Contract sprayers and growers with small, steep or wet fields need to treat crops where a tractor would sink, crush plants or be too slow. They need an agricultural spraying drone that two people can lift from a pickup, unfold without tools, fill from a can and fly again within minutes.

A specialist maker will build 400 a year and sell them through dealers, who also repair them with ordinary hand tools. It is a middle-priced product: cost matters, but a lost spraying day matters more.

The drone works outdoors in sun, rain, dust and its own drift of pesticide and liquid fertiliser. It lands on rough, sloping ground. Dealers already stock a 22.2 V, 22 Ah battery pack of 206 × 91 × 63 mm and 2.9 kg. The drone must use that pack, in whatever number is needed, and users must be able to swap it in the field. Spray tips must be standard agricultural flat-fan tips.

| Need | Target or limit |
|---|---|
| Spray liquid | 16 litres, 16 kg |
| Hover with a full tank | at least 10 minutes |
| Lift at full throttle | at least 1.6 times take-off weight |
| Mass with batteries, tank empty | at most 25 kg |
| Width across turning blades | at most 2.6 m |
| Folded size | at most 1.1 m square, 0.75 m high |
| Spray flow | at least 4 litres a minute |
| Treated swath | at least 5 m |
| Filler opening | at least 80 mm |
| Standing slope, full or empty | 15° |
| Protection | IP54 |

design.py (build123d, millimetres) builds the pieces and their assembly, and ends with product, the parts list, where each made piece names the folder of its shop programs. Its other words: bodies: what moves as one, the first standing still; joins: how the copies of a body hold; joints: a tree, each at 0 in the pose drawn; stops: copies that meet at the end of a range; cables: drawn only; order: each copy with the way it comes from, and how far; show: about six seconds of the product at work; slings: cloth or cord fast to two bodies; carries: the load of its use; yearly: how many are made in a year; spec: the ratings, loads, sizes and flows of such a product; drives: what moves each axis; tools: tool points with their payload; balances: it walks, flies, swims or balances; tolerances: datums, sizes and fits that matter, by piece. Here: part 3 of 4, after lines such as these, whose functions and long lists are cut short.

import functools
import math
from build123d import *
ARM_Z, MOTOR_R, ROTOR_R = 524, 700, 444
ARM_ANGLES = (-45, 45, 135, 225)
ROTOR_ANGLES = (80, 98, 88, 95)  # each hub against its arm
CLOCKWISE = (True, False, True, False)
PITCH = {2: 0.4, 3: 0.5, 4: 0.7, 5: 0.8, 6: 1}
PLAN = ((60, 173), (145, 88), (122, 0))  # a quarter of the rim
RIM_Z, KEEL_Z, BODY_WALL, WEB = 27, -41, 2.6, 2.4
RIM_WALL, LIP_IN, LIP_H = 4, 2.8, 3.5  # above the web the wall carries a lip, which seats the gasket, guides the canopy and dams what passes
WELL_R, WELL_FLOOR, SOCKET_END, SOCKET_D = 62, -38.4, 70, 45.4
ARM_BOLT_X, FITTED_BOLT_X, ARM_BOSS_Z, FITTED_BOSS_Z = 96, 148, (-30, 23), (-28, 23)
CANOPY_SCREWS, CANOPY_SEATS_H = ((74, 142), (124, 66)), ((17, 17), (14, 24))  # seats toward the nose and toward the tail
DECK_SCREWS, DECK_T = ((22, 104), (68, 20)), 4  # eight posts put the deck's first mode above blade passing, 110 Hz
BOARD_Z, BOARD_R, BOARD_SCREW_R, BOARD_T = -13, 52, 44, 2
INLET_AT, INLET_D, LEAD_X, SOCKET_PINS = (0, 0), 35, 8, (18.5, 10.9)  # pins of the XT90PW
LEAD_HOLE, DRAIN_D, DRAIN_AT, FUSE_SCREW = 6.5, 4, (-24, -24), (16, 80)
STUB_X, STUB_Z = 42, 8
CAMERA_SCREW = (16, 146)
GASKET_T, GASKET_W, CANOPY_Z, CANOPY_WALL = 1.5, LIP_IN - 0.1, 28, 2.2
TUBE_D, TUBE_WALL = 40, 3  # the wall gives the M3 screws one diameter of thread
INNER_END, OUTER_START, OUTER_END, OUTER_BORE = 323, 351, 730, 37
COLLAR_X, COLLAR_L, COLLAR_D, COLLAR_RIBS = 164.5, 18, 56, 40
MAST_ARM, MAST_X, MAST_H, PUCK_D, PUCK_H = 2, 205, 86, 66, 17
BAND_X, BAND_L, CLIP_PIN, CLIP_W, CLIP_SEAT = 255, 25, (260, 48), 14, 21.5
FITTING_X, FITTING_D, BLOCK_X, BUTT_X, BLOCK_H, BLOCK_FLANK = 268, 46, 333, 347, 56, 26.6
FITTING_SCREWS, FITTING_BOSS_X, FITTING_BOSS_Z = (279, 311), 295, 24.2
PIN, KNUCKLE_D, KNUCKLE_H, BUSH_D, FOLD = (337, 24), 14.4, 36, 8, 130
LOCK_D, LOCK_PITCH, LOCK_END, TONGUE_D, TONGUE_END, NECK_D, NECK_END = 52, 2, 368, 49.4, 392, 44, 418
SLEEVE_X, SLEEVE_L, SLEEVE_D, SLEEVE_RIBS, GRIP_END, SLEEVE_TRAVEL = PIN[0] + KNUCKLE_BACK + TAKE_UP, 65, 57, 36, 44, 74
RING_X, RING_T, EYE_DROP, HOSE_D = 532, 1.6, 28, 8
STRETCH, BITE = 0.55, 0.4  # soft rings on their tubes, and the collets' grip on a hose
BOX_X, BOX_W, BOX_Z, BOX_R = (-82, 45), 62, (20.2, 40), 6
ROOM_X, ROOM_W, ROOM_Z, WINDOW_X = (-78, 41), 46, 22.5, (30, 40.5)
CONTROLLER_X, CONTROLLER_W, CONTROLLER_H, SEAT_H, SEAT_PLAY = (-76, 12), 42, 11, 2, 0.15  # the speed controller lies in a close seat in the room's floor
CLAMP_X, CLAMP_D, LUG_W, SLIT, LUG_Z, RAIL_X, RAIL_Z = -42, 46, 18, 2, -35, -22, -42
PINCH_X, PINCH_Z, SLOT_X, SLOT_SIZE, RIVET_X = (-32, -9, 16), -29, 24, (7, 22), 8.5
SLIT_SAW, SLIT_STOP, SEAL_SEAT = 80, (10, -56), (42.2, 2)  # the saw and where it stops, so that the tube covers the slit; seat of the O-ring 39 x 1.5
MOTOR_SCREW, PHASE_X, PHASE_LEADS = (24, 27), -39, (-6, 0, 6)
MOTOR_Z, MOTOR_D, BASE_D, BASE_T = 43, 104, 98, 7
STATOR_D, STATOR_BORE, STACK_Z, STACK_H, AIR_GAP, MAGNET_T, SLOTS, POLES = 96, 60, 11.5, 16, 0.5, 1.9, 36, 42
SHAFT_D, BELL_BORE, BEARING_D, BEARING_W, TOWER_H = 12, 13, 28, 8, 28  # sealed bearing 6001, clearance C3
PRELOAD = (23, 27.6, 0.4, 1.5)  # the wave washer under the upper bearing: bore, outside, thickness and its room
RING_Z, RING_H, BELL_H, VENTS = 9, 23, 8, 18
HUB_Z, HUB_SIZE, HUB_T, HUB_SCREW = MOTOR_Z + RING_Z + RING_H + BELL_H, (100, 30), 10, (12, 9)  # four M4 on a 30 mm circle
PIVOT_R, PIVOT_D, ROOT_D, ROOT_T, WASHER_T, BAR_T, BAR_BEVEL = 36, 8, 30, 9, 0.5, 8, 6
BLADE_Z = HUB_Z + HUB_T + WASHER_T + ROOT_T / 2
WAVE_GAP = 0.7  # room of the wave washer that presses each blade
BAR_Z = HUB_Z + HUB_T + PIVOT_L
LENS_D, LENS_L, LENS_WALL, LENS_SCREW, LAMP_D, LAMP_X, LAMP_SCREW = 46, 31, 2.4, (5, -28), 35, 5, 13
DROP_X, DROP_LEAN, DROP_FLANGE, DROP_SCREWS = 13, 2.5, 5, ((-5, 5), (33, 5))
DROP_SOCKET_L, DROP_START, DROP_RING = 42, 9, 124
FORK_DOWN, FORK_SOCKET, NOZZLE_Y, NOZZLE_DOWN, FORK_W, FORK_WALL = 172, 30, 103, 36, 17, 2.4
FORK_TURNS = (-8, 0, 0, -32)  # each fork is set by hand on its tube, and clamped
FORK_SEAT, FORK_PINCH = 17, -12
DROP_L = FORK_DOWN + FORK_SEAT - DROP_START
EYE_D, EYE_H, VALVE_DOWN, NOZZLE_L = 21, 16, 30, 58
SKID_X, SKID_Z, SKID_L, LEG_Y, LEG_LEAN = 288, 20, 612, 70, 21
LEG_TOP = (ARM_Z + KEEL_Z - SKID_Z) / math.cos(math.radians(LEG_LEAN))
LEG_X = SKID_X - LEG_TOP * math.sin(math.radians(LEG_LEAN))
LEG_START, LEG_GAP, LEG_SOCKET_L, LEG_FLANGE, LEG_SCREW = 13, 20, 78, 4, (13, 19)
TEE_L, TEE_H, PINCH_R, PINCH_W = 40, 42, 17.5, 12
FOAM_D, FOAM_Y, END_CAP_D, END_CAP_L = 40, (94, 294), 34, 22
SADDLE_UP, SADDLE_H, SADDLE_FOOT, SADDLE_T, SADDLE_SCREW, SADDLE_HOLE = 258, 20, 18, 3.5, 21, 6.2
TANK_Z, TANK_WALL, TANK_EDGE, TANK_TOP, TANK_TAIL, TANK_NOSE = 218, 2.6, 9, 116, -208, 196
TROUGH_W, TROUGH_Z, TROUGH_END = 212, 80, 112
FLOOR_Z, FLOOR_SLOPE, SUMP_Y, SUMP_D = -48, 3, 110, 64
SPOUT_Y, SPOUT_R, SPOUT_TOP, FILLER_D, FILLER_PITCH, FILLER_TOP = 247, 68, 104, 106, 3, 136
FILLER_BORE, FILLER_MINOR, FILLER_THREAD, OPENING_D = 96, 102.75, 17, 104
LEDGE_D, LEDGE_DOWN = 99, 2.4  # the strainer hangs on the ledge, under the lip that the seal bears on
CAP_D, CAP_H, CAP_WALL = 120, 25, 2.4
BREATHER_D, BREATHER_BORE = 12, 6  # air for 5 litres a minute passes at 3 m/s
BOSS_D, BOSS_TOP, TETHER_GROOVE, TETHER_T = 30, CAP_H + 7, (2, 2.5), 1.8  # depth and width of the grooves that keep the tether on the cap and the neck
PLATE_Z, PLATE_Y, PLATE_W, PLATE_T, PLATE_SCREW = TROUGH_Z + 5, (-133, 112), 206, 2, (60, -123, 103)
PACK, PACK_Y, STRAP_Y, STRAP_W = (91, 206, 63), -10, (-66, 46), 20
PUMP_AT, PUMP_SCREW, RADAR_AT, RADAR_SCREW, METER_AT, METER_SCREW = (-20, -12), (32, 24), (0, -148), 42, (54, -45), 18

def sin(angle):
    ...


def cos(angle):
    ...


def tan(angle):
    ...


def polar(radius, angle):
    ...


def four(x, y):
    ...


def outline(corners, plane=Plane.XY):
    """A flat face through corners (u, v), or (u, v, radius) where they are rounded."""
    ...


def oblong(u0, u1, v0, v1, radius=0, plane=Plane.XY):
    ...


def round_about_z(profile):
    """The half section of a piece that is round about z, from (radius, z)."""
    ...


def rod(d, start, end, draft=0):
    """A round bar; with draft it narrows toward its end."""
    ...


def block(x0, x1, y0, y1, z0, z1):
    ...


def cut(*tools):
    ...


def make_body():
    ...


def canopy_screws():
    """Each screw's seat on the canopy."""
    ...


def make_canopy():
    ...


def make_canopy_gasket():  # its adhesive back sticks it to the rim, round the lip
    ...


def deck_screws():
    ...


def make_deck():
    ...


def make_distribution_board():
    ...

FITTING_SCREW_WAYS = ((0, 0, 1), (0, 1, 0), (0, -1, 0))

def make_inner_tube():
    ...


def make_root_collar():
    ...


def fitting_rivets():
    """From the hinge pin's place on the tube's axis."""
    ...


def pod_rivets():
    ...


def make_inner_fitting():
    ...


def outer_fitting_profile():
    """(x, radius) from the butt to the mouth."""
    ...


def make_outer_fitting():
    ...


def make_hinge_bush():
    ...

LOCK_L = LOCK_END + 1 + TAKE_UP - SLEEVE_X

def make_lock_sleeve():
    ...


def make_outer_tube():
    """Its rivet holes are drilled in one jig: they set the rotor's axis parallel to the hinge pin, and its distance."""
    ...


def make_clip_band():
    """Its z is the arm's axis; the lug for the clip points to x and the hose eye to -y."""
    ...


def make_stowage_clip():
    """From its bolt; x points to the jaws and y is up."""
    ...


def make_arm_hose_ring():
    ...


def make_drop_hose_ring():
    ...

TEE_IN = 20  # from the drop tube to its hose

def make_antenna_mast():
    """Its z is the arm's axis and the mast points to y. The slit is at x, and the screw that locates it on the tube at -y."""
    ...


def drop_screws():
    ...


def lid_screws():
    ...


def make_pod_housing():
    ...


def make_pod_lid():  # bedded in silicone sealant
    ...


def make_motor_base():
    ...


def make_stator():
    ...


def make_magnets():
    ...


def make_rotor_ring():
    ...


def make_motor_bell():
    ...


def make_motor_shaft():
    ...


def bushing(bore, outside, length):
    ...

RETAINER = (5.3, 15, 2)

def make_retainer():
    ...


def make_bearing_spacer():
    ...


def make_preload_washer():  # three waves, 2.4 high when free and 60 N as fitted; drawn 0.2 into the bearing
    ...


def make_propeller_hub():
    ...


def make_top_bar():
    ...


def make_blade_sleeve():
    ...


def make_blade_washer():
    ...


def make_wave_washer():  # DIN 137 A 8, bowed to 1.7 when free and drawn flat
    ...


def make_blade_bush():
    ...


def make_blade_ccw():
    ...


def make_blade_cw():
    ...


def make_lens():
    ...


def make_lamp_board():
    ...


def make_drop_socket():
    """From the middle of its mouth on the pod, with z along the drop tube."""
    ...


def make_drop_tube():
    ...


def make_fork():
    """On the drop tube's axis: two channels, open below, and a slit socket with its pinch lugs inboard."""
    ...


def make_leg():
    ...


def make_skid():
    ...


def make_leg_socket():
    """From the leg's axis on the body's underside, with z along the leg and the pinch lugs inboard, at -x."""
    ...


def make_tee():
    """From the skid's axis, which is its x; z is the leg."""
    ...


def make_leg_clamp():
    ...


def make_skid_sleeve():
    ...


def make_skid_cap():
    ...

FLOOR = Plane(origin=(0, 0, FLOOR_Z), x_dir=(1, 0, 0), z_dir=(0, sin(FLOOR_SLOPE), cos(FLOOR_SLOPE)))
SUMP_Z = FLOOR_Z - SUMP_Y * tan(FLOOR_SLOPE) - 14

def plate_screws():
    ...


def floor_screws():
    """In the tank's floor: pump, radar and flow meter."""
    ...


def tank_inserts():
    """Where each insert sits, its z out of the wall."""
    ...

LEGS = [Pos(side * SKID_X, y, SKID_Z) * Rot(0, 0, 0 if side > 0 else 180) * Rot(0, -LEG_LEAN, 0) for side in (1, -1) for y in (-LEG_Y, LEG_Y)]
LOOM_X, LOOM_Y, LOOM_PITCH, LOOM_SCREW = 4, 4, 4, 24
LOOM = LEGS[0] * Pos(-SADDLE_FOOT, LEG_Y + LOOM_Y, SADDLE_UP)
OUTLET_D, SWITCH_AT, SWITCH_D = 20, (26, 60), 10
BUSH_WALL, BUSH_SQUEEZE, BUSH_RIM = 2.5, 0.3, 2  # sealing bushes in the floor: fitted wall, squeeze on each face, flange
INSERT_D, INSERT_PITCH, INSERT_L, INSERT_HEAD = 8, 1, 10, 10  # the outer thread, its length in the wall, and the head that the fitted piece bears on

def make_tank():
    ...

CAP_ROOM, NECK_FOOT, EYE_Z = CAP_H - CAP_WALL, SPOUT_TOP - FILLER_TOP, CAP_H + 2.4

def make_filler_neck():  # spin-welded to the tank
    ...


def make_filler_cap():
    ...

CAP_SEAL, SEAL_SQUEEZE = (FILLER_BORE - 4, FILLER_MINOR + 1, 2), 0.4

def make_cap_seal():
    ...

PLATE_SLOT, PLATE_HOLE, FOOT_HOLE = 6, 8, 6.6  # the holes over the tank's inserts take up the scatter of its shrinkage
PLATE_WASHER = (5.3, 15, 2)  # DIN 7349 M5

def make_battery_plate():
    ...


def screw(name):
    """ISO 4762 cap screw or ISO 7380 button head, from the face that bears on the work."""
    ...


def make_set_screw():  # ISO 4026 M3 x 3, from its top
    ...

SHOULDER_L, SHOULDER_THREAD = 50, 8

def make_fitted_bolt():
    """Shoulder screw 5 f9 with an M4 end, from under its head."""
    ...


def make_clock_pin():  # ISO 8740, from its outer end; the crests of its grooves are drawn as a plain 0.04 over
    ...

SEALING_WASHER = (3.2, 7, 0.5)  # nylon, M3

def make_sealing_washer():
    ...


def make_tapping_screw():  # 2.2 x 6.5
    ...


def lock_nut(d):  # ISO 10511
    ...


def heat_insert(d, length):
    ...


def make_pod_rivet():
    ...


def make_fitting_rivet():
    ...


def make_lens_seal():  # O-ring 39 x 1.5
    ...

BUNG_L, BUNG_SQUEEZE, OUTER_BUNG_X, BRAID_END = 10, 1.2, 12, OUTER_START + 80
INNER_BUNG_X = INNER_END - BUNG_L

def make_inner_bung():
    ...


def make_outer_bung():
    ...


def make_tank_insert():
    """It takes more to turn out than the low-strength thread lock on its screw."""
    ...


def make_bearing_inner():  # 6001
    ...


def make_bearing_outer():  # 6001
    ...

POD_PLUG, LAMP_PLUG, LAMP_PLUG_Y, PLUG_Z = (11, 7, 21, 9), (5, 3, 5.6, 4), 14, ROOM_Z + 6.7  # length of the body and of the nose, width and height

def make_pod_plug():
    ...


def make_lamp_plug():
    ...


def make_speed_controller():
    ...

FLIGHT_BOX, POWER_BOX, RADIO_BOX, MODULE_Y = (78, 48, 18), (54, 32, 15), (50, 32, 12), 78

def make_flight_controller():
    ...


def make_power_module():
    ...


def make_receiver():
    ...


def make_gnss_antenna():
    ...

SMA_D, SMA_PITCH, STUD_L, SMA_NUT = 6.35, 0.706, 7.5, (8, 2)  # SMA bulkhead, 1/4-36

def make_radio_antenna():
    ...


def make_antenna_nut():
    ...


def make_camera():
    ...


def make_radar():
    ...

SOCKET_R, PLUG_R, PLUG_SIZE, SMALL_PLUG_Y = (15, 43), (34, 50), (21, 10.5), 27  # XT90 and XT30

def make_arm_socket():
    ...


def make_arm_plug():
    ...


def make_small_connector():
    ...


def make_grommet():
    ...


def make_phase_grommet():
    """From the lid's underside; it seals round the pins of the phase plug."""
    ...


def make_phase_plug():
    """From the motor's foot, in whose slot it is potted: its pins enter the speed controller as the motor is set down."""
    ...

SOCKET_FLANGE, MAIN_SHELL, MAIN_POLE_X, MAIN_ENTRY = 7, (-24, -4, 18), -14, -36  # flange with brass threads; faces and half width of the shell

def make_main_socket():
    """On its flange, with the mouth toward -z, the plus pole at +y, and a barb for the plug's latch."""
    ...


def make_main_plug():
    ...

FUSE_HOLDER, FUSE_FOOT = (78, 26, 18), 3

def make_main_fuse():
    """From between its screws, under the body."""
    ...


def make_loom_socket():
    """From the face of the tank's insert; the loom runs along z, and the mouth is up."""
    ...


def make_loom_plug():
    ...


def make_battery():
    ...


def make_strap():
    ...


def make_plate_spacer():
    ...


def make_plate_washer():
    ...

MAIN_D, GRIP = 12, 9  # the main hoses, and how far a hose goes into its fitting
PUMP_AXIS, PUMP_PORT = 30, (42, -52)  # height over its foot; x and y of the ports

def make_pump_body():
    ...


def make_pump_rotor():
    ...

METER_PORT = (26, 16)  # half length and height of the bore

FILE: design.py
def make_flow_meter():
    x, z = METER_PORT
    with BuildPart() as meter:
        extrude(oblong(-8, 8, -METER_SCREW - 7, METER_SCREW + 7, 5), 3)
        add([rod(24, (0, 0, 0), (0, 0, 28)), rod(17, (-x, 0, z), (x, 0, z))])
        cut(rod(8, (-x, 0, z), (x, 0, z)), *[rod(MAIN_D - BITE, (side * x, 0, z), (side * (x - GRIP), 0, z)) for side in (1, -1)])
        cut(*[rod(FOOT_HOLE, (0, y, 0), (0, y, 3)) for y in (-METER_SCREW, METER_SCREW)])
    return meter.part


OUTLET_PORT = (30, 0, -18)


def sealing_bush(stem):
    """From the face of its flange, with a lip that opens inside the tank."""
    bore, hole, inside = stem / 2 - BUSH_SQUEEZE, stem / 2 + BUSH_WALL, BUSH_RIM + 3
    with BuildPart() as bush:
        revolve(round_about_z([(bore, 0), (hole + 3, 0), (hole + 3, BUSH_RIM), (hole + BUSH_SQUEEZE, BUSH_RIM), (hole + BUSH_SQUEEZE, inside), (hole + 1.2, inside),
                               (hole - 0.5, inside + 2), (bore, inside + 2)]), Axis.Z)
    return bush.part


def make_outlet_bush():
    return sealing_bush(OUTLET_D)


def make_switch_bush():
    return sealing_bush(SWITCH_D)


def barb(stem):
    return rod(stem + 1.4, (0, 0, BUSH_RIM + 5), (0, 0, BUSH_RIM + 7), 22)


def make_outlet_filter():
    z = OUTLET_PORT[2]
    with BuildPart() as outlet:
        add([rod(36, (0, 0, 0), (0, 0, -7)), rod(OUTLET_D, (0, 0, z - 10), (0, 0, 30)), barb(OUTLET_D), rod(19, (0, 0, z), OUTLET_PORT)])
        cut(rod(12, (0, 0, z - 5), (0, 0, 28)), rod(9, (0, 0, z), OUTLET_PORT), rod(MAIN_D - BITE, (OUTLET_PORT[0] - GRIP, 0, z), OUTLET_PORT),
            *[rod(7, (-12, 0, h), (12, 0, h)) for h in (13, 22)])
    return outlet.part


def make_level_switch():
    with BuildPart() as switch:
        add([rod(17, (0, 0, 0), (0, 0, -7)), rod(SWITCH_D, (0, 0, 0), (0, 0, 26)), barb(SWITCH_D)])
    return switch.part


def make_breather():
    """Lets air into the tank and out of it, by cross ports under a hood and over a splash cup; from the underside of its flange."""
    r, foot = BREATHER_D / 2 + 0.2, -11
    with BuildPart() as valve:
        revolve(round_about_z([(0, 6), (r + 2, 6, 1), (r + 2, 0), (r, 0), (r, -CAP_WALL), (r + 0.6, -CAP_WALL), (r - 0.6, -CAP_WALL - 2), (r - 1, foot), (0, foot)]), Axis.Z)
        cut(rod(BREATHER_BORE, (0, 0, foot + 1.2), (0, 0, 4.8)))
        for z in (2.8, foot + 4):
            cut(rod(3.5, (-r - 3, 0, z), (r + 3, 0, z)), rod(3.5, (0, -r - 3, z), (0, r + 3, z)))
    return valve.part


def make_drain():
    """A duckbill that lets water out of the well, and no spray in; from the underside of its flange."""
    r, wall = DRAIN_D / 2 + 0.2, WELL_FLOOR - KEEL_Z
    with BuildPart() as valve:
        revolve(round_about_z([(1.2, 0.8), (3.5, 0.8), (3.5, 0), (r, 0), (r, -wall), (r + 0.6, -wall), (r, -wall - 1.5), (0.9, -10), (0.3, -10), (1.2, -4)]), Axis.Z)
    return valve.part


STRAINER_T = 1.5


def make_strainer():
    r = FILLER_BORE / 2 - 0.3
    with BuildPart() as basket:
        revolve(round_about_z([(r - 1, STRAINER_T), (LEDGE_D / 2 - 0.3, STRAINER_T), (LEDGE_D / 2 - 0.3, 0), (r, 0), (r - 6, -44), (0, -44), (0, -43), (r - 7, -43)]), Axis.Z)
        with BuildSketch(Plane.XY.offset(-45)):
            with GridLocations(16, 16, 4, 4):
                Circle(5)
        extrude(amount=3, mode=Mode.SUBTRACT)
    return basket.part


def push_fitting(*ports):
    """Push-in fitting; each port is (size of hose, bite, from, to)."""
    with BuildPart() as fitting:
        for k, (d, _, start, end) in enumerate(ports):
            way, slim = (Vector(end) - Vector(start)).normalized(), 0.4 * (k // 2)
            add([rod(d + 6 - slim, start, Vector(end) - way * 4), rod(d + 2.5, Vector(end) - way * 5, end), rod(d + 5.5, Vector(end) - way * 2, end)])
        for k, (d, bite, start, end) in enumerate(ports):
            way = (Vector(end) - Vector(start)).normalized()
            cut(rod(d - 2 - 0.4 * (k // 2), start, end), rod(d - bite, Vector(end) - way * GRIP, end))
    return fitting.part


TEE_PORT, MAIN_PORT, Y_PORT, Y_SPREAD = 19, 28, 26, 20


def make_fork_tee():
    return push_fitting(*[(HOSE_D, 0 if end[2] else BITE, (0, 0, 0), end) for end in ((0, TEE_PORT, 0), (0, -TEE_PORT, 0), (0, 0, TEE_PORT))])


def make_main_tee():
    return push_fitting(*[(MAIN_D, BITE, (0, 0, 0), end) for end in ((0, MAIN_PORT, 0), (0, -MAIN_PORT, 0), (-MAIN_PORT, 0, 0))])


def y_branch(side, length):
    return 0, side * (1 + length * sin(Y_SPREAD)), length * cos(Y_SPREAD) - 4


def make_y_fitting():
    return push_fitting((MAIN_D, BITE, (0, 0, 3), (0, 0, -Y_PORT)), *[(HOSE_D, 0, y_branch(side, 0), y_branch(side, Y_PORT + 4)) for side in (1, -1)])


def rounded(corners, most):
    """(corner's number, point, direction) along a run of straights whose corners are rounded as widely as they allow."""
    knees = [Vector(c) for c in corners]
    legs = [b - a for a, b in zip(knees, knees[1:])]
    ways = [leg.normalized() for leg in legs]
    turns = [0, *(tan(a.get_angle(b) / 2) for a, b in zip(ways, ways[1:])), 0]
    room = [(leg.length - 1) / max(turns[i] + turns[i + 1], 0.001) for i, leg in enumerate(legs)]
    run = [(0, knees[0], ways[0])]
    for i in range(1, len(legs)):
        back = min(room[i - 1], room[i], most) * turns[i]
        run += [(i, knees[i] - ways[i - 1] * back, ways[i - 1]), (i, knees[i] + ways[i] * back, ways[i])] if back > 0.3 else [(i, knees[i], ways[i])]
    return [*run, (len(legs), knees[-1], ways[-1])]


def hose(d, bore, corners):
    """From the mouth of one fitting to the mouth of the next, and into both."""
    run = rounded(corners, 12 * d)
    run[0], run[-1] = ((i, at + way * side * GRIP, way) for (i, at, way), side in ((run[0], -1), (run[-1], 1)))
    with BuildPart() as tube:
        with BuildLine() as path:
            for (i, start, way), (j, end, _) in zip(run, run[1:]):
                TangentArc(start, end, tangent=way) if i == j else Line(start, end)
        with BuildSketch(Plane(origin=run[0][1], z_dir=run[0][2])):
            Circle(d / 2)
            Circle(bore / 2, mode=Mode.SUBTRACT)
        sweep(path=path.wire())
    return tube.part


def spots(frame, *corners):
    return [(frame * Pos(*corner)).position for corner in corners]


def make_suction_hose():
    (x, y), (out, _, z) = PUMP_PORT, OUTLET_PORT
    return hose(MAIN_D, 8, spots(OUTLET, OUTLET_PORT, (out + 70, 0, z)) + spots(PUMP, (-x - 38, y, PUMP_AXIS), (-x, y, PUMP_AXIS)))


def make_pressure_hose():
    (x, y), (half, z) = PUMP_PORT, METER_PORT
    return hose(MAIN_D, 8, spots(PUMP, (x, y, PUMP_AXIS), (METER_AT[0] - PUMP_AT[0], y, PUMP_AXIS)) + spots(METER, (-half - 9, 0, z), (-half, 0, z)))


def make_meter_hose():
    half, z = METER_PORT
    return hose(MAIN_D, 8, spots(METER, (half, 0, z)) + spots(MAIN_TEE, (-MAIN_PORT, 0, 0)))


def riser(k, straight, *corners):
    return hose(MAIN_D, 8, [*spots(MAIN_TEE, (0, math.copysign(MAIN_PORT, straight), 0), (0, straight, 0)), *corners, *spots(Y_FITTINGS[k], (0, 0, -Y_PORT - 30), (0, 0, -Y_PORT))])


def make_right_riser():
    return riser(0, -96, (205, 55, 140), (238, 40, 215))


def make_left_riser():
    return riser(1, 224, (-212, -118, 225))


def nozzle_hose(side):
    tee, mouth = FORK_TEE.position, 5 - NOZZLE_DOWN
    return hose(HOSE_D, 5, [tee + Vector(0, side * y, 0) for y in (TEE_PORT, 46)] + [(0, side * NOZZLE_Y, z) for z in (mouth + 22, mouth)])

def make_left_nozzle_hose():
    return nozzle_hose(1)


def make_right_nozzle_hose():
    return nozzle_hose(-1)


def make_cap_tether():
    """From the neck's mouth: an eye stretched over the head of the cap's boss, an arch, and a ring stretched over the neck's thread."""
    top, low, r, grip = CAP_UP + EYE_Z + 0.3, NECK_FOOT + 3.3, FILLER_D / 2, 2 * TETHER_GROOVE[0] - 0.2
    arch = [(17.5, top + 1), (25, top + 14), (46, top + 44), (67, top + 32), (68, low + 14), (r + 4, low + 1)]
    with BuildPart() as tether:
        with BuildSketch(Plane.XZ):
            with BuildLine():
                Spline(*arch, tangents=((1, 0.3), (-1, -0.2)))
                offset(amount=TETHER_T / 2)
            make_face()
        extrude(amount=9, both=True)
        add([bushing(BOSS_D - grip, BOSS_D + 10, TETHER_T).moved(Pos(0, 0, top)), bushing(FILLER_D - grip, FILLER_D + 10, TETHER_T).moved(Pos(0, 0, low))])
    return tether.part


def make_nozzle_inlet():
    """M10 x 1 push-in stud, from its shoulder."""
    with BuildPart() as stud:
        revolve(round_about_z([(3, -12), (5, -12), (5, 0), (6.8, 0), (6.8, 9.4), (5.2, 9.4), (5.2, 10.5), (7, 10.5), (7, 12), ((HOSE_D - BITE) / 2, 12), ((HOSE_D - BITE) / 2, 12 - GRIP), (3, 12 - GRIP)]), Axis.Z)
    return stud.part


def make_nozzle_body():
    """From its top face, with the anti-drip valve toward y."""
    z = -VALVE_DOWN - 6
    with BuildPart() as nozzle:
        revolve(round_about_z([(0, 0), (6.9, 0), (6.9, -6.2), (9.5, -6.2), (9.5, -18), (8, -19), (8, 4 - NOZZLE_L), (10, 3 - NOZZLE_L), (10, -NOZZLE_L), (7.5, -NOZZLE_L),
                               (7.5, -NOZZLE_L - 12), (0, -NOZZLE_L - 12)]), Axis.Z)
        add([rod(15, (0, 0, z), (0, 12, z)), rod(25, (0, 9, z), (0, 16, z)), rod(28, (0, 15, z), (0, 32, z), 3), rod(16, (0, 32, z), (0, 44, z), 8)])
        add([block(-1.5, 1.5, 15, 30, 10, 15.5).rotate(Axis.Y, 45 * k).moved(Pos(0, 0, z)) for k in range(8)])
        cut(rod(10, (0, 0, 0), (0, 0, -10)), rod(6, (0, 0, 0), (0, 0, -NOZZLE_L - 12)))
    return nozzle.part


def make_nozzle_cap():
    """Bayonet cap with its flat-fan tip, from its top face."""
    with BuildPart() as cap:
        revolve(round_about_z([(7.5, 0), (13, 0), (13, -9), (10, -18), (5, -19), (4.5, -24), (0.5, -24), (0.5, -21), (3, -19), (3, -12), (7.5, -12)]), Axis.Z)
        for side in (1, -1):
            extrude(outline([(side * 9, -3), (side * 18, -5, 2), (side * 18, -17, 2), (side * 8, -17)], Plane.XZ), 1.5, both=True)
        extrude(outline([(0, -22.6), (-0.8, -24.2), (0.8, -24.2)], Plane.XZ), 6, both=True, mode=Mode.SUBTRACT)
    return cap.part


# ---------------------------------------------------------------- places

def aimed(at, way):
    """A place whose z looks that way."""
    return Plane(origin=at, z_dir=way).location


def each(frames, *places):
    return [frame * place for frame in frames for place in places]


UP, DOWN, OUT, IN, LEFT, RIGHT = (0, 0, 1), (0, 0, -1), (1, 0, 0), (-1, 0, 0), (0, 1, 0), (0, -1, 0)
FLIP, ALONG = Rot(180, 0, 0), Rot(0, 90, 0)
RING_WAY = Plane(origin=(0, 0, 0), x_dir=LEFT, z_dir=OUT).location
BODY, TANK = Pos(0, 0, ARM_Z), Pos(0, 0, TANK_Z)
ARMS = [BODY * Rot(0, 0, angle) for angle in ARM_ANGLES]
HINGES = each(ARMS, Pos(PIN[0], 0, 0))
CLIPS = each(ARMS, Pos(*CLIP_PIN) * Rot(0, 0, FOLD - 90))
PODS = each(ARMS, Pos(MOTOR_R, 0, 0))
MOTORS = each(PODS, Pos(0, 0, MOTOR_Z))
ROTORS = [pod * Rot(0, 0, angle) for pod, angle in zip(PODS, ROTOR_ANGLES)]
PIVOTS = each(ROTORS, Pos(PIVOT_R, 0, 0), Rot(0, 0, 180) * Pos(PIVOT_R, 0, 0))
LAMPS = each(PODS, Pos(BOX_X[1], 0, 0))
DROPS = each(PODS, Pos(DROP_X, 0, RAIL_Z) * Rot(0, -DROP_LEAN, 0))
FORKS = [drop * Pos(0, 0, -FORK_DOWN) * Rot(0, 0, turn) for drop, turn in zip(DROPS, FORK_TURNS)]
NOZZLES = each(FORKS, *[Rot(0, 0, a) * Pos(0, NOZZLE_Y, -NOZZLE_DOWN - 10) for a in (0, 180)])
FORK_TEE = Pos(-TEE_IN - 1.5, 0, 8)
MAST = ARMS[MAST_ARM] * Pos(MAST_X, 0, 0)
SEATS = [Pos(side * LEG_X, y, ARM_Z + KEEL_Z) for side in (1, -1) for y in (-LEG_Y, LEG_Y)]
LEG_SOCKETS = each(LEGS, Pos(0, 0, LEG_TOP))
SADDLES = each(LEGS, Pos(0, 0, SADDLE_UP))
PLUG_CLAMPS = [LEGS[k] * Pos(0, 0, 400) * Rot(0, 0, turn) for k, turn in ((1, -90), (3, 90))]
MAIN_PLUGS = each(PLUG_CLAMPS, Pos(-SADDLE_FOOT, 0, 0))
TEES = [leg * Rot(0, 0, 90 if (leg.position.X > 0) == (leg.position.Y > 0) else -90) for leg in LEGS]
SKIDS = [leg * Pos(0, -LEG_Y if k else LEG_Y, 0) * Rot(90, 0, 0) * Pos(0, 0, -SKID_L / 2) for k, leg in enumerate(LEGS[::2])]
SKID_ENDS = [aimed((x, 0, SKID_Z), (0, way, 0)) for x in (SKID_X, -SKID_X) for way in (-1, 1)]
BOARD = BODY * Pos(0, 0, BOARD_Z)
BOARD_TOP = BOARD * Pos(0, 0, BOARD_T)
DECK_TOP = BODY * Pos(0, 0, RIM_Z + DECK_T)
UNDER_TANK = TANK * FLOOR.location * Pos(0, 0, -1)
PUMP, RADAR, METER = (UNDER_TANK * Pos(*at) * FLIP * Rot(0, 0, turn) for at, turn in ((PUMP_AT, 0), (RADAR_AT, 0), (METER_AT, 90)))
OUTLET, SWITCH = TANK * Pos(0, SUMP_Y, SUMP_Z - BUSH_RIM) * Rot(0, 0, 180), TANK * FLOOR.location * Pos(*SWITCH_AT, -BUSH_RIM)
FILLER = TANK * Pos(0, SPOUT_Y, FILLER_TOP)
CAP_UP = CAP_SEAL[2] - SEAL_SQUEEZE - CAP_ROOM
PLATE = TANK * Pos(0, 0, PLATE_Z)
PACK_FRONT = PACK_Y + PACK[1] / 2
FUSE = BODY * Pos(0, FUSE_SCREW[1], KEEL_Z)
PACKS = [PLATE * Pos(side * PACK[0] / 2, PACK_Y, PLATE_T) for side in (1, -1)]
MAIN_TEE = METER * Pos(METER_PORT[0] + 10 + MAIN_PORT, 0, METER_PORT[1])
Y_FITTINGS = [Pos(178, -24, 400), Pos(-184, -118, 364)]
CAMERA = BODY * Pos(0, CAMERA_SCREW[1], KEEL_Z)
STUBS = [BODY * Pos(x, PLAN[0][1] - 0.18, STUB_Z) for x in (STUB_X, -STUB_X)]
CANOPY_SEATS = [BODY * Pos(x, y, CANOPY_Z + z + SEALING_WASHER[2]) for x, y, z in canopy_screws()]
HIGH_SEAT = ARM_Z + CANOPY_Z + 20
FITTING_SEATS = [aimed(Vector(x, 0, 0) + Vector(way) * (FITTING_D / 2 - 0.6), way) for x in FITTING_SCREWS for way in FITTING_SCREW_WAYS]


def pinch(frames, *lugs):
    """Places of the screws and of the nuts of pinch lugs at (x, z)."""
    return [each(frames, *[aimed((x, side * PINCH_W / 2, z), (0, side, 0)) for x, z in lugs]) for side in (1, -1)]


PINCHES = [pinch(LEG_SOCKETS, (-PINCH_R, 9 - LEG_SOCKET_L)), pinch(TEES, (PINCH_R, TEE_H - 9)), pinch([*SADDLES, *PLUG_CLAMPS], (PINCH_R, 0)),
           pinch([MAST * RING_WAY], (FITTING_D / 2 + 5, 0)), pinch(FORKS, (-PINCH_R, FORK_PINCH))]

# name: (standard part, places, the way it comes from is each place's z)
FASTENERS = {
    "Top insert": ("INSERT M3x6", each([BODY], *[Pos(*at, RIM_Z) for spot in (*CANOPY_SCREWS, *DECK_SCREWS) for at in four(*spot)],
                                       *[Pos(*polar(BOARD_SCREW_R, 90 * k), BOARD_Z) for k in range(4)])),
    "Camera insert": ("INSERT M3x6", each([CAMERA], *[Pos(x, 0) * FLIP for x in (-CAMERA_SCREW[0], CAMERA_SCREW[0])])),
    "Fuse insert": ("INSERT M3x6", each([FUSE], *[Pos(x, 0) * FLIP for x in (-FUSE_SCREW[0], FUSE_SCREW[0])])),
    "Leg insert": ("INSERT M4x8", each(SEATS, *[Pos(*at) * FLIP for at in four(*LEG_SCREW)])),
    "Arm bolt": ("ISO4762 M4x60", each(ARMS, Pos(ARM_BOLT_X, 0, ARM_BOSS_Z[1]))),
    "Arm nut": ("ISO10511 M4", each(ARMS, Pos(ARM_BOLT_X, 0, ARM_BOSS_Z[0]) * FLIP, Pos(FITTED_BOLT_X, 0, FITTED_BOSS_Z[0]) * FLIP)),
    "Mast screw, thread lock": ("ISO7380 M3x6", [MAST * Pos(0, 0, 0.6 - FITTING_D / 2) * FLIP]),
    "Blanking screw, thread lock": ("ISO4026 M3x3", each([arm for k, arm in enumerate(ARMS) if k != MAST_ARM], Pos(MAST_X, 0, -TUBE_D / 2) * FLIP)),
    "Band screw, thread lock": ("ISO7380 M3x6", each(ARMS, aimed((BAND_X, 0.6 - FITTING_D / 2, 0), RIGHT))),
    "Fitting screw, thread lock": ("ISO7380 M3x6", each(ARMS, *FITTING_SEATS)),
    "Hinge pin": ("ISO4762 M5x65", each(ARMS, Pos(*PIN, BLOCK_H / 2 + 1))),
    "Hinge nut": ("ISO10511 M5", each(ARMS, Pos(*PIN, -BLOCK_H / 2 - 1) * FLIP)),
    "Clip bolt": ("ISO4762 M4x50", each(CLIPS, Pos(0, 0, CLIP_SEAT))),
    "Clip nut": ("ISO10511 M4", each(CLIPS, Pos(0, 0, -CLIP_SEAT) * FLIP)),
    "Pod screw, thread lock": ("ISO4762 M4x18", each(PODS, *[aimed((x, LUG_W / 2, PINCH_Z), LEFT) for x in PINCH_X])),
    "Lid screw, thread lock": ("ISO4762 M3x8", each(PODS, *[Pos(*at, MOTOR_Z) for at in lid_screws()])),
    "Motor screw, thread lock": ("ISO4762 M4x30", each(PODS, *[Pos(*at, BOX_Z[0]) * FLIP for at in four(*MOTOR_SCREW)])),
    "Retainer screw, thread lock": ("ISO7380 M5x10", each(MOTORS, Pos(0, 0, -RETAINER[2]) * FLIP)),
    "Hub screw, thread lock": ("ISO4762 M4x20", each(ROTORS, *[Pos(*at, HUB_Z + HUB_T) for at in four(*HUB_SCREW)])),
    "Blade screw, thread lock": ("ISO4762 M5x25", each(PIVOTS, Pos(0, 0, BAR_Z + BAR_T))),
    "Lamp screw": ("TAPPING 2.2x6.5", each(LAMPS, *[aimed((LAMP_X, y, 0), IN) for y in (-LAMP_SCREW, LAMP_SCREW)])),
    "Lens screw, nylon patch": ("ISO4762 M3x8", each(LAMPS, *[aimed((3, side * LENS_SCREW[0], LENS_SCREW[1]), OUT) for side in (1, -1)])),
    "Drop screw, thread lock": ("ISO4762 M3x10", each(PODS, *[Pos(x, y, RAIL_Z - DROP_FLANGE) * FLIP for x, y in drop_screws()])),
    "Leg screw, thread lock": ("ISO4762 M4x12", each(SEATS, *[Pos(*at, -LEG_FLANGE) * FLIP for at in four(*LEG_SCREW)])),
    "Socket pinch screw": ("ISO4762 M4x18", PINCHES[0][0]), "Socket pinch nut": ("ISO10511 M4", PINCHES[0][1]),
    "Tee pinch screw": ("ISO4762 M4x18", PINCHES[1][0]), "Tee pinch nut": ("ISO10511 M4", PINCHES[1][1]),
    "Clamp pinch screw": ("ISO4762 M4x18", PINCHES[2][0]), "Clamp pinch nut": ("ISO10511 M4", PINCHES[2][1]),
    "Mast pinch screw": ("ISO4762 M4x18", PINCHES[3][0]), "Mast pinch nut": ("ISO10511 M4", PINCHES[3][1]),
    "Fork pinch screw": ("ISO4762 M4x18", PINCHES[4][0]), "Fork pinch nut": ("ISO10511 M4", PINCHES[4][1]),
    "Skid bolt": ("ISO7380 M3x30", each(LEGS, aimed((12.4, 0, 0), OUT))), "Skid nut": ("ISO10511 M3", each(LEGS, aimed((-12.4, 0, 0), IN))),
    "Tank screw, thread lock": ("ISO7380 M5x12", each(SADDLES, *[aimed((SADDLE_T - SADDLE_FOOT, y, 0), OUT) for y in (-SADDLE_SCREW, SADDLE_SCREW)])),
    "Main socket screw": ("ISO7380 M5x10", each(PLUG_CLAMPS, *[aimed((SADDLE_T - SADDLE_FOOT, y, 0), OUT) for y in (-SADDLE_SCREW, SADDLE_SCREW)])),
    "Saddle screw": ("ISO7380 M5x12", each([LOOM], aimed((3, LOOM_SCREW, 0), OUT))),
    "Plate screw, thread lock": ("ISO7380 M5x16", each([PLATE], *[Pos(*at, PLATE_T + PLATE_WASHER[2]) for at in plate_screws()])),
    "Floor screw, thread lock": ("ISO7380 M5x12", each([UNDER_TANK], *[Pos(*at, -3) * FLIP for at in floor_screws()])),
    "Board screw": ("ISO4762 M3x8", each([BOARD_TOP], *[Pos(*polar(BOARD_SCREW_R, 90 * k)) for k in range(4)])),
    "Deck screw": ("ISO4762 M3x10", each([DECK_TOP], *[Pos(*at) for at in deck_screws()])),
    "Fuse screw": ("ISO4762 M3x8", each([FUSE], *[Pos(x, 0, -FUSE_FOOT) * FLIP for x in (-FUSE_SCREW[0], FUSE_SCREW[0])])),
    "Camera screw": ("ISO4762 M3x8", each([CAMERA], *[Pos(x, 0, -2) * FLIP for x in (-CAMERA_SCREW[0], CAMERA_SCREW[0])])),
    "Canopy screw": ("ISO4762 M3x25", [seat for seat in CANOPY_SEATS if seat.position.Z < HIGH_SEAT]),
    "Long canopy screw": ("ISO4762 M3x30", [seat for seat in CANOPY_SEATS if seat.position.Z >= HIGH_SEAT]),
}


def fasteners(name):
    standard, places = FASTENERS[name]
    kind, size = standard.split()
    if kind == "INSERT":
        part = heat_insert(*map(int, size[1:].split("x")))
    elif kind == "ISO10511":
        part = lock_nut(int(size[1:]))
    elif kind == "ISO4026":
        part = make_set_screw()
    else:
        part = make_tapping_screw() if kind == "TAPPING" else screw(standard)
    return placed(part, places)


def placed(part, frames, *places):
    return [frame * part for frame in (each(frames, *places) if places else frames)]


CW_PIVOTS, CCW_PIVOTS = ([p for k, p in enumerate(PIVOTS) if CLOCKWISE[k // 2] == way] for way in (True, False))

if __name__ == "__main__":
    assembly = Compound(children=[
        BODY * make_body(),  # Centre body-1
        BODY * Pos(0, 0, CANOPY_Z) * make_canopy(),  # Canopy-1
        *placed(make_sealing_washer(), CANOPY_SEATS, Pos(0, 0, -SEALING_WASHER[2])),  # Sealing washer
        BODY * Pos(0, 0, RIM_Z) * make_canopy_gasket(),  # Canopy gasket-1
        BODY * Pos(0, 0, RIM_Z) * make_deck(),  # Deck-1
        BOARD * make_distribution_board(),  # Distribution board-1
        *placed(make_arm_socket(), [BOARD_TOP * Rot(0, 0, angle) for angle in ARM_ANGLES]),  # Arm socket
        *placed(make_arm_plug(), [BOARD_TOP * Rot(0, 0, angle) for angle in ARM_ANGLES]),  # Arm plug
        BOARD_TOP * Pos(0, -SMALL_PLUG_Y) * make_small_connector(),  # Module connector-1
        BOARD_TOP * Pos(0, SMALL_PLUG_Y) * make_small_connector(),  # Pump connector-1
        BODY * Pos(*INLET_AT, KEEL_Z) * make_grommet(),  # Grommet-1
        BODY * Pos(*DRAIN_AT, WELL_FLOOR) * make_drain(),  # Drain valve-1
        DECK_TOP * make_flight_controller(),  # Flight controller-1
        DECK_TOP * Pos(0, -MODULE_Y) * Rot(0, 0, 180) * make_power_module(),  # Power module-1
        DECK_TOP * Pos(0, MODULE_Y) * make_receiver(),  # Receiver-1
        *placed(make_radio_antenna(), STUBS),  # Radio antenna
        *placed(make_antenna_nut(), STUBS, Pos(0, -RIM_WALL - 0.2, 0) * Rot(90, 0, 0)),  # Antenna nut
        CAMERA * make_camera(),  # Camera-1
        MAST * RING_WAY * make_antenna_mast(),  # Antenna mast-1
        MAST * Pos(0, 0, MAST_H) * Rot(0, 0, -ARM_ANGLES[MAST_ARM]) * make_gnss_antenna(),  # GNSS antenna-1
        *placed(make_inner_tube(), ARMS, Pos(SOCKET_END, 0, 0)),  # Inner tube
        *placed(make_inner_bung(), ARMS, Pos(INNER_BUNG_X, 0, 0)),  # Inner bung
        *placed(make_root_collar(), ARMS, Pos(COLLAR_X, 0, 0) * ALONG),  # Root collar
        *placed(make_clip_band(), ARMS, Pos(BAND_X, 0, 0) * RING_WAY),  # Clip band
        *placed(make_stowage_clip(), CLIPS, Rot(90, 0, 0)),  # Stowage clip
        *placed(make_inner_fitting(), HINGES),  # Inner fitting
        *placed(make_hinge_bush(), ARMS, Pos(*PIN, BLOCK_H / 2), Pos(*PIN, -BLOCK_H / 2) * FLIP),  # Hinge bush
        *placed(make_outer_fitting(), HINGES),  # Outer fitting
        *placed(make_lock_sleeve(), ARMS, Pos(SLEEVE_X, 0, 0) * ALONG),  # Lock sleeve
        *placed(make_outer_tube(), ARMS, Pos(OUTER_START, 0, 0)),  # Outer tube
        *placed(make_fitting_rivet(), HINGES, *fitting_rivets()),  # Fitting rivet
        *placed(make_pod_rivet(), PODS, *pod_rivets()),  # Pod rivet
        *placed(make_outer_bung(), PODS, Pos(OUTER_BUNG_X, 0, 0)),  # Outer bung
        *placed(make_arm_hose_ring(), ARMS, Pos(RING_X, 0, 0) * RING_WAY),  # Arm hose ring
        *placed(make_pod_housing(), PODS),  # Pod housing
        *placed(make_speed_controller(), PODS, Pos(0, 0, ROOM_Z)),  # Speed controller
        *placed(make_pod_plug(), PODS, Pos(CONTROLLER_X[1], 0, PLUG_Z)),  # Pod plug
        *placed(make_lamp_plug(), PODS, Pos(CONTROLLER_X[1], LAMP_PLUG_Y, PLUG_Z)),  # Lamp plug
        *placed(make_pod_lid(), PODS, Pos(0, 0, BOX_Z[1])),  # Pod lid
        *placed(make_phase_grommet(), PODS, Pos(0, 0, BOX_Z[1])),  # Phase grommet
        *placed(make_motor_base(), MOTORS),  # Motor base
        *placed(make_phase_plug(), MOTORS),  # Phase plug
        *placed(make_preload_washer(), MOTORS, Pos(0, 0, TOWER_H - BEARING_W - PRELOAD[3])),  # Preload washer
        *placed(make_stator(), MOTORS, Pos(0, 0, STACK_Z)),  # Stator
        *placed(make_bearing_outer(), MOTORS, Pos(0, 0, 0), Pos(0, 0, TOWER_H - BEARING_W)),  # Bearing outer ring
        *placed(make_bearing_inner(), MOTORS, Pos(0, 0, 0), Pos(0, 0, TOWER_H - BEARING_W)),  # Bearing inner ring
        *placed(make_bearing_spacer(), MOTORS, Pos(0, 0, BEARING_W)),  # Bearing spacer
        *placed(make_motor_shaft(), MOTORS),  # Motor shaft
        *placed(make_retainer(), MOTORS, Pos(0, 0, -RETAINER[2])),  # Retainer
        *placed(make_rotor_ring(), MOTORS, Pos(0, 0, RING_Z)),  # Rotor ring
        *placed(make_magnets(), MOTORS, Pos(0, 0, STACK_Z)),  # Rotor magnets
        *placed(make_motor_bell(), ROTORS, Pos(0, 0, HUB_Z - BELL_H)),  # Motor bell
        *placed(make_propeller_hub(), ROTORS, Pos(0, 0, HUB_Z)),  # Propeller hub
        *placed(make_top_bar(), ROTORS, Pos(0, 0, BAR_Z)),  # Top bar
        *placed(make_blade_sleeve(), PIVOTS, Pos(0, 0, HUB_Z + HUB_T)),  # Pivot sleeve
        *placed(make_blade_washer(), PIVOTS, Pos(0, 0, HUB_Z + HUB_T), Pos(0, 0, BLADE_Z + ROOT_T / 2)),  # Friction washer
        *placed(make_wave_washer(), PIVOTS, Pos(0, 0, BAR_Z - WAVE_GAP / 2 - 0.25)),  # Wave washer
        *placed(make_blade_bush(), PIVOTS, Pos(0, 0, BLADE_Z)),  # Blade bush
        *placed(make_blade_cw(), CW_PIVOTS, Pos(0, 0, BLADE_Z)),  # Blade CW
        *placed(make_blade_ccw(), CCW_PIVOTS, Pos(0, 0, BLADE_Z)),  # Blade CCW
        *placed(make_lens(), LAMPS),  # Lamp lens
        *placed(make_lens_seal(), LAMPS, Pos(-SEAL_SEAT[1] / 2, 0, 0) * ALONG),  # Lens seal
        *placed(make_lamp_board(), LAMPS, Pos(LAMP_X, 0, 0) * RING_WAY),  # Lamp board
        *placed(make_drop_socket(), DROPS),  # Drop socket
        *placed(make_drop_tube(), DROPS, Pos(0, 0, -DROP_START - DROP_L)),  # Drop tube
        *placed(make_drop_hose_ring(), FORKS, Pos(0, 0, FORK_DOWN - DROP_RING) * Rot(0, 0, -90)),  # Drop hose ring
        *placed(make_fork(), FORKS),  # Nozzle fork
        *placed(make_fork_tee(), FORKS, FORK_TEE),  # Fork tee
        *placed(make_nozzle_inlet(), NOZZLES, Pos(0, 0, 3)),  # Nozzle inlet
        *placed(make_nozzle_body(), NOZZLES),  # Nozzle body
        *placed(make_nozzle_cap(), NOZZLES, Pos(0, 0, -NOZZLE_L)),  # Nozzle cap
        *placed(make_left_nozzle_hose(), FORKS),  # Left nozzle hose
        *placed(make_right_nozzle_hose(), FORKS),  # Right nozzle hose
        *placed(make_leg_socket(), LEG_SOCKETS),  # Leg socket
        *placed(make_leg(), LEGS, Pos(0, 0, LEG_START)),  # Leg
        *placed(make_leg_clamp(), [*SADDLES, *PLUG_CLAMPS]),  # Leg clamp
        *placed(make_tee(), TEES),  # Skid tee
        *placed(make_skid(), SKIDS),  # Skid
        *placed(make_skid_sleeve(), SKID_ENDS, Pos(0, 0, FOAM_Y[0])),  # Skid sleeve
        *placed(make_skid_cap(), SKID_ENDS, Pos(0, 0, FOAM_Y[1])),  # Skid cap
        TANK * make_tank(),  # Tank-1
        *placed(make_tank_insert(), [TANK], *tank_inserts()),  # Tank insert
        FILLER * make_filler_neck(),  # Filler neck-1
        FILLER * make_cap_tether(),  # Cap tether-1
        FILLER * Pos(0, 0, -LEDGE_DOWN) * make_strainer(),  # Filler strainer-1
        FILLER * Pos(0, 0, -SEAL_SQUEEZE) * make_cap_seal(),  # Cap seal-1
        FILLER * Pos(0, 0, CAP_UP) * make_filler_cap(),  # Filler cap-1
        FILLER * Pos(0, 0, CAP_UP + BOSS_TOP) * make_breather(),  # Breather valve-1
        OUTLET * make_outlet_bush(),  # Outlet bush-1
        SWITCH * make_switch_bush(),  # Switch bush-1
        OUTLET * make_outlet_filter(),  # Outlet filter-1
        SWITCH * make_level_switch(),  # Level switch-1
        PUMP * make_pump_body(),  # Pump body-1
        PUMP * make_pump_rotor(),  # Pump rotor-1
        METER * make_flow_meter(),  # Flow meter-1
        RADAR * make_radar(),  # Terrain radar-1
        MAIN_TEE * make_main_tee(),  # Main tee-1
        *placed(make_y_fitting(), Y_FITTINGS),  # Y fitting
        make_suction_hose(),  # Suction hose-1
        make_pressure_hose(),  # Pressure hose-1
        make_meter_hose(),  # Meter hose-1
        make_right_riser(),  # Right riser-1
        make_left_riser(),  # Left riser-1
        *placed(make_plate_spacer(), [TANK], *[Pos(*at, TROUGH_Z + 1) for at in plate_screws()]),  # Plate spacer
        *placed(make_plate_washer(), [PLATE], *[Pos(*at, PLATE_T) for at in plate_screws()]),  # Plate washer
        PLATE * make_battery_plate(),  # Battery plate-1
        *placed(make_battery(), PACKS),  # Battery
        *placed(make_strap(), [PLATE], *[Pos(0, y) for y in STRAP_Y]),  # Battery strap
        FUSE * make_main_fuse(),  # Main fuse-1
        LOOM * make_loom_socket(),  # Loom socket-1
        LOOM * make_loom_plug(),  # Loom plug-1
        *placed(make_main_socket(), MAIN_PLUGS),  # Main socket
        *placed(make_main_plug(), MAIN_PLUGS),  # Main plug
        *fasteners("Top insert"),  # Top insert
        *fasteners("Camera insert"),  # Camera insert
        *fasteners("Fuse insert"),  # Fuse insert
        *fasteners("Leg insert"),  # Leg insert
        *fasteners("Arm bolt"),  # Arm bolt
        *placed(make_fitted_bolt(), ARMS, Pos(FITTED_BOLT_X, 0, FITTED_BOSS_Z[1])),  # Fitted arm bolt
        *fasteners("Arm nut"),  # Arm nut
        *placed(make_clock_pin(), ARMS, Pos(FITTING_BOSS_X, 0, -FITTING_BOSS_Z) * FLIP),  # Fitting pin
        *fasteners("Mast screw, thread lock"),  # Mast screw, thread lock
        *fasteners("Blanking screw, thread lock"),  # Blanking screw, thread lock
        *fasteners("Band screw, thread lock"),  # Band screw, thread lock
        *fasteners("Fitting screw, thread lock"),  # Fitting screw, thread lock
        *fasteners("Hinge pin"),  # Hinge pin
        *fasteners("Hinge nut"),  # Hinge nut
        *fasteners("Clip bolt"),  # Clip bolt
        *fasteners("Clip nut"),  # Clip nut
        *fasteners("Pod screw, thread lock"),  # Pod screw, thread lock
        *fasteners("Lid screw, thread lock"),  # Lid screw, thread lock
        *fasteners("Motor screw, thread lock"),  # Motor screw, thread lock
        *fasteners("Retainer screw, thread lock"),  # Retainer screw, thread lock
        *fasteners("Hub screw, thread lock"),  # Hub screw, thread lock
        *fasteners("Blade screw, thread lock"),  # Blade screw, thread lock
        *fasteners("Lamp screw"),  # Lamp screw
        *fasteners("Lens screw, nylon patch"),  # Lens screw, nylon patch
        *fasteners("Drop screw, thread lock"),  # Drop screw, thread lock
        *fasteners("Fork pinch screw"),  # Fork pinch screw
        *fasteners("Fork pinch nut"),  # Fork pinch nut
        *fasteners("Leg screw, thread lock"),  # Leg screw, thread lock
        *fasteners("Socket pinch screw"),  # Socket pinch screw
        *fasteners("Socket pinch nut"),  # Socket pinch nut
        *fasteners("Tee pinch screw"),  # Tee pinch screw
        *fasteners("Tee pinch nut"),  # Tee pinch nut
        *fasteners("Clamp pinch screw"),  # Clamp pinch screw
        *fasteners("Clamp pinch nut"),  # Clamp pinch nut
        *fasteners("Mast pinch screw"),  # Mast pinch screw
        *fasteners("Mast pinch nut"),  # Mast pinch nut
        *fasteners("Skid bolt"),  # Skid bolt
        *fasteners("Skid nut"),  # Skid nut
        *fasteners("Tank screw, thread lock"),  # Tank screw, thread lock
        *fasteners("Main socket screw"),  # Main socket screw
        *fasteners("Saddle screw"),  # Saddle screw
        *fasteners("Plate screw, thread lock"),  # Plate screw, thread lock
        *fasteners("Floor screw, thread lock"),  # Floor screw, thread lock
        *fasteners("Board screw"),  # Board screw
        *fasteners("Deck screw"),  # Deck screw
        *fasteners("Fuse screw"),  # Fuse screw
        *fasteners("Camera screw"),  # Camera screw
        *fasteners("Canopy screw"),  # Canopy screw
        *fasteners("Long canopy screw"),  # Long canopy screw
    ])


# ---------------------------------------------------------------- the product

def made(folder, material, finish, **more):
    return {"folder": folder, "material": material, "finish": finish, **more}


def bought(name, finish, grams, **more):
    return {"bought": name, "finish": finish, "grams": grams, **more}


def thread(male, d, pitch, start, end):
    return {"male": male, "d": d, "pitch": pitch, "from": list(start), "to": list(end)}


def point(frame, *at):
    return [round(v, 3) for v in (frame * Pos(*at) if at else frame).position]


def toward(frame, way):
    return [round(v, 5) for v in (frame * Pos(*way)).position - frame.position]


def copies(name, k=0, count=1):
    """The copies of a piece that belong to arm or leg k."""
    return [f"{name}-{k * count + i + 1}" for i in range(count)]


def one(name, k=0):
    return f"{name}-{k + 1}"


def blade_name(k, i):
    return f"Blade {'CW' if CLOCKWISE[k] else 'CCW'}-{k // 2 * 2 + i + 1}"


def per_arm(name, k):
    return copies(name, k, len(FASTENERS[name][1]) // 4)


NYLON, ALLOY = "PA6-GF30", "aluminium 6061-T6"

BLACK, SILVER, BLACK_TUBE, CLEAR_HOSE = "#1d1e21 plastic", "aluminium", "#1b1c20 paint", "#c9cfc4 plastic"
PUMP_NAME = "brushless motor 48 V 60 W with diaphragm pump head, 5 L/min, bypass valve set to 5 bar, and driver"
MOTOR_NAME = "frameless brushless outrunner motor 96 x 16, 36 slots, 42 poles, 100 rpm/V, 48 V, 3.5 kW peak, sensorless"
LOCK_THREAD = (BUTT_X + 4.5 - PIN[0], 0, 0), (LOCK_END - 1 - PIN[0], 0, 0)
BAND_THREADS = [[(x, 0, 0) for x, _ in outer_fitting_profile()[i:i + 2]] for i in (2, 6)]

pieces = {
    "Centre body": made("centre_body", NYLON, BLACK),
    "Canopy": made("canopy", "ASA", "#c4221c plastic"),
    "Canopy gasket": made("canopy_gasket", "foam", "black rubber"),
    "Deck": made("deck", "phenolic laminate", BLACK),
    "Distribution board": made("distribution_board", "FR4", "black plastic"),
    "Antenna mast": made("antenna_mast", "PA12", BLACK),
    "Inner tube": made("inner_tube", "aluminium 7075-T6", BLACK_TUBE),
    "Root collar": made("root_collar", "rubber EPDM", "black rubber"),
    "Clip band": made("clip_band", NYLON, BLACK),
    "Stowage clip": made("stowage_clip", "TPU", BLACK),  # hard grade, 74 Shore D
    "Inner fitting": made("inner_fitting", NYLON, BLACK, threads=[thread(True, LOCK_D, LOCK_PITCH, *LOCK_THREAD)]),
    "Hinge bush": made("hinge_bush", "brass C360", "brass"),
    "Outer fitting": made("outer_fitting", NYLON, BLACK, threads=[thread(True, LOCK_D, LOCK_PITCH, *band) for band in BAND_THREADS]),
    "Lock sleeve": made("lock_sleeve", NYLON, BLACK, threads=[thread(False, LOCK_D, LOCK_PITCH, (0, 0, 3), (0, 0, LOCK_L))]),
    "Arm hose ring": made("arm_hose_ring", "TPU", BLACK),
    "Pod housing": made("pod_housing", ALLOY, SILVER),
    "Pod lid": made("pod_lid", ALLOY, SILVER),
    "Motor base": made("motor_base", ALLOY, SILVER),
    "Motor shaft": made("motor_shaft", "stainless steel 303", "stainless steel"),
    "Bearing spacer": made("bearing_spacer", "stainless steel 303", "stainless steel"),
    "Retainer": made("retainer", "stainless steel 303", "stainless steel"),
    "Rotor ring": made("rotor_ring", "mild steel S235", "black paint"),
    "Motor bell": made("motor_bell", ALLOY, SILVER),
    "Propeller hub": made("propeller_hub", ALLOY, SILVER),
    "Top bar": made("top_bar", ALLOY, SILVER),
    "Pivot sleeve": made("pivot_sleeve", "stainless steel 303", "stainless steel"),
    "Blade bush": made("blade_bush", "brass C360", "brass"),
    "Blade CW": made("blade_cw", NYLON, "#3d434d plastic"),
    "Blade CCW": made("blade_ccw", NYLON, "#3d434d plastic"),
    "Lamp lens": made("lamp_lens", "PC", "clear"),
    "Lamp board": made("lamp_board", "FR4", "green plastic"),
    "Drop socket": made("drop_socket", NYLON, BLACK),
    "Drop tube": made("drop_tube", ALLOY, BLACK_TUBE),
    "Drop hose ring": made("drop_hose_ring", "TPU", BLACK),
    "Nozzle fork": made("nozzle_fork", NYLON, BLACK),
    "Leg socket": made("leg_socket", NYLON, BLACK),
    "Leg": made("leg", "aluminium 7075-T6", BLACK_TUBE),
    "Leg clamp": made("leg_clamp", NYLON, BLACK),
    "Skid tee": made("skid_tee", NYLON, BLACK),
    "Skid": made("skid", "aluminium 7075-T6", BLACK_TUBE),
    "Skid sleeve": made("skid_sleeve", "foam", "black rubber"),
    "Skid cap": made("skid_cap", "rubber EPDM", "black rubber"),
    "Tank": made("tank", "HDPE", "#d9e0dc plastic"),
    "Filler neck": made("filler_neck", "HDPE", "#d9e0dc plastic", threads=[thread(True, FILLER_D, FILLER_PITCH, (0, 0, CAP_UP - 2), (0, 0, -4))]),
    "Cap seal": made("cap_seal", "rubber EPDM", "black rubber"),
    "Filler cap": made("filler_cap", "PP", BLACK, threads=[thread(False, FILLER_D, FILLER_PITCH, (0, 0, 0), (0, 0, FILLER_THREAD))]),
    "Battery plate": made("battery_plate", "phenolic laminate", BLACK),
    "Outer tube": bought("carbon fibre tube 40 x 37 x 379, ground, cut, chamfered and drilled", "#24262b plastic", 106, material="carbon fibre"),
    "Fitted arm bolt": bought("socket head shoulder screw 5 x 50, M4 x 8, stainless", "stainless steel", 10, material="stainless steel 304",
                              threads=[thread(True, 4, PITCH[4], (0, 0, -SHOULDER_L), (0, 0, -SHOULDER_L - SHOULDER_THREAD))]),
    "Fitting pin": bought("grooved pin ISO 8740 5 x 8, stainless", "stainless steel", 1.2, material="stainless steel 303"),
    "Pod rivet": bought("closed-end countersunk blind rivet 4 x 9.5, stainless", "stainless steel", 0.9, material="stainless steel 304", set=True),
    "Fitting rivet": bought("closed-end countersunk blind rivet 4 x 11, stainless", "stainless steel", 1, material="stainless steel 304", set=True),
    "Inner bung": bought("slit three-lead cable sealing plug for a 34 mm bore", "black rubber", 10, material="rubber EPDM"),
    "Outer bung": bought("slit three-lead cable sealing plug for a 37 mm bore", "black rubber", 12, material="rubber EPDM"),
    "Lens seal": {"bought": "ORING 39x1.5", "finish": "black rubber"},
    "Preload washer": bought("bearing preload wave washer 23 x 27.6 x 0.4, 60 N", "steel", 0.6, material="spring steel", flexible=True),
    "Phase plug": bought("three-pole 4 mm bullet plug 60 A, 100 A peak", BLACK, 5),
    "Drain valve": bought("duckbill drain valve 4 mm", "black rubber", 0.3, material="rubber EPDM"),
    "Stator": bought(MOTOR_NAME, "copper", 480),
    "Rotor magnets": bought(MOTOR_NAME, "nickel", 63),
    "Friction washer": bought("PTFE thrust washer 8.1 x 24 x 0.5", BLACK, 0.4, material="PTFE"),
    "Wave washer": {"bought": "DIN137 M8", "finish": "stainless steel"},
    "Sealing washer": {"bought": "NYLON M3", "finish": "white plastic"},
    "Bearing outer ring": {"bought": "BEARING 6001"},  # 2RS, C3
    "Bearing inner ring": {"bought": "BEARING 6001"},
    "Speed controller": bought("potted field-oriented speed controller 12S 80 A, 120 A peak, with floating phase sockets, supply socket, current telemetry and 5 V lamp output", "black plastic", 95),
    "Pod plug": bought("hybrid plug, two poles 90 A and four signal pins", "#e8b21a plastic", 8),
    "Lamp plug": bought("latching two-pole plug 1.25 mm, 1 A", "white plastic", 0.2),
    "Arm socket": bought("XT90PW-M board socket 90 A", "#e8b21a plastic", 9),
    "Arm plug": bought("XT90-F plug 90 A", "#e8b21a plastic", 8),
    "Module connector": bought("XT30 board socket with its plug, 15 A", "#e8b21a plastic", 3),
    "Pump connector": bought("XT30 board socket with its plug, 15 A", "#e8b21a plastic", 3),
    "Grommet": bought("split cable entry grommet 35 mm, pierced for ten cables", "black rubber", 5, material="rubber EPDM"),
    "Flight controller": bought("agricultural flight controller 5 V 3 W with gyroscopes, accelerometers, barometer, geofence and tilt cut-off, on a foam pad", "#33363b plastic", 90),
    "Power module": bought("power module 12S to 5 V 3 A and 12 V 2 A, fused, with voltage sensing", "#33363b plastic", 40),
    "Receiver": bought("2.4 GHz control, data and video receiver 12 V 3 W", "#33363b plastic", 25),
    "Radio antenna": bought("2.4 GHz elbow antenna with SMA bulkhead stud", BLACK, 10, threads=[thread(True, SMA_D, SMA_PITCH, (0, 0, 0), (0, -STUD_L, 0))]),
    "Antenna nut": bought("SMA bulkhead nut 1/4-36", "brass", 0.4, material="brass C360", threads=[thread(False, SMA_D, SMA_PITCH, (0, 0, 0), (0, 0, SMA_NUT[1]))]),
    "Phase grommet": bought("oval rubber grommet 20 x 8 for three leads", "black rubber", 1, material="rubber EPDM"),
    "GNSS antenna": bought("GNSS antenna with compass 5 V", "#3a404b plastic", 45),
    "Camera": bought("camera with two lamps 12 V 6 W, on its bracket", BLACK, 85),
    "Terrain radar": bought("24 GHz terrain radar 12 V 2 W", BLACK, 80),
    "Battery": bought("lithium polymer battery 6S 22.2 V 22 Ah 25C with protection, thermistor and balance socket, two in series", "#2b3236 plastic", 2900),
    "Battery strap": bought("hook-and-loop battery strap 20 mm with buckle", "black fabric", 12, material="fabric"),
    "Main socket": bought("keyed anti-spark battery connector 250 A, 450 A peak, flanged socket with shrouded poles", BLACK, 48,
                          threads=[thread(False, 5, 0.8, (0, y, 0), (-SOCKET_FLANGE, y, 0)) for y in (-SADDLE_SCREW, SADDLE_SCREW)]),
    "Main fuse": bought("bolt-down slow fuse 200 A 58 V in its sealed holder", BLACK, 55),
    "Loom socket": bought("sealed 20-way connector 5 A, flanged socket", BLACK, 9),
    "Loom plug": bought("sealed 20-way connector 5 A, plug", BLACK, 7),
    "Main plug": bought("keyed anti-spark battery connector 250 A, 450 A peak, latching plug with shrouded poles", BLACK, 42),
    "Plate spacer": bought("nylon spacer 13 x 5.3 x 4", BLACK, 0.5, material="PA6"),
    "Plate washer": bought("heavy washer DIN 7349 M5, stainless", "stainless steel", 2.4, material="stainless steel 304"),
    "Tank insert": bought("self-tapping insert M5 x 11 with a serrated head, 8 x 1 outside, for a 7.2 hole in polyethylene", "brass", 3, material="brass C360",
                          threads=[thread(False, 5, 0.8, (0, 0, 1), (0, 0, -INSERT_L)), thread(True, INSERT_D, -INSERT_PITCH, (0, 0, 0), (0, 0, -INSERT_L))]),
    "Filler strainer": bought("filler basket strainer 100 mm", "white plastic", 25, material="PP"),
    "Outlet filter": bought("barbed tank outlet with strainer and 12 mm push-in elbow", BLACK, 28, material="PP"),
    "Level switch": bought("liquid level switch 5 V with barbed stem", BLACK, 8, material="PP"),
    "Outlet bush": bought("top-hat tank bush 20 x 25, FKM", "black rubber", 4, material="rubber"),
    "Switch bush": bought("top-hat tank bush 10 x 15, FKM", "black rubber", 2, material="rubber"),
    "Breather valve": bought("two-way tank vent 12 mm with splash cup, 10 L/min, opens at 0.2 kPa inward and outward", "black rubber", 2, material="rubber EPDM"),
    "Pump body": bought(PUMP_NAME, BLACK, 270),
    "Pump rotor": bought(PUMP_NAME, "steel", 120),
    "Flow meter": bought("turbine flow meter 5 V, 0.5 to 8 L/min, 12 mm push-in", BLACK, 40, material="acetal (POM)"),
    **{name: bought("polyurethane hose 12 x 8, 10 bar, cut to length", "#1f5fa6 plastic", grams, material="TPU", flexible=True, tube=MAIN_D)
       for name, grams in (("Suction hose", 12), ("Pressure hose", 20), ("Meter hose", 5), ("Right riser", 34), ("Left riser", 46))},
    **{f"{side} nozzle hose": bought("polyurethane hose 8 x 5, 12 bar, cut to length", CLEAR_HOSE, 4, material="TPU", flexible=True, tube=HOSE_D) for side in ("Left", "Right")},
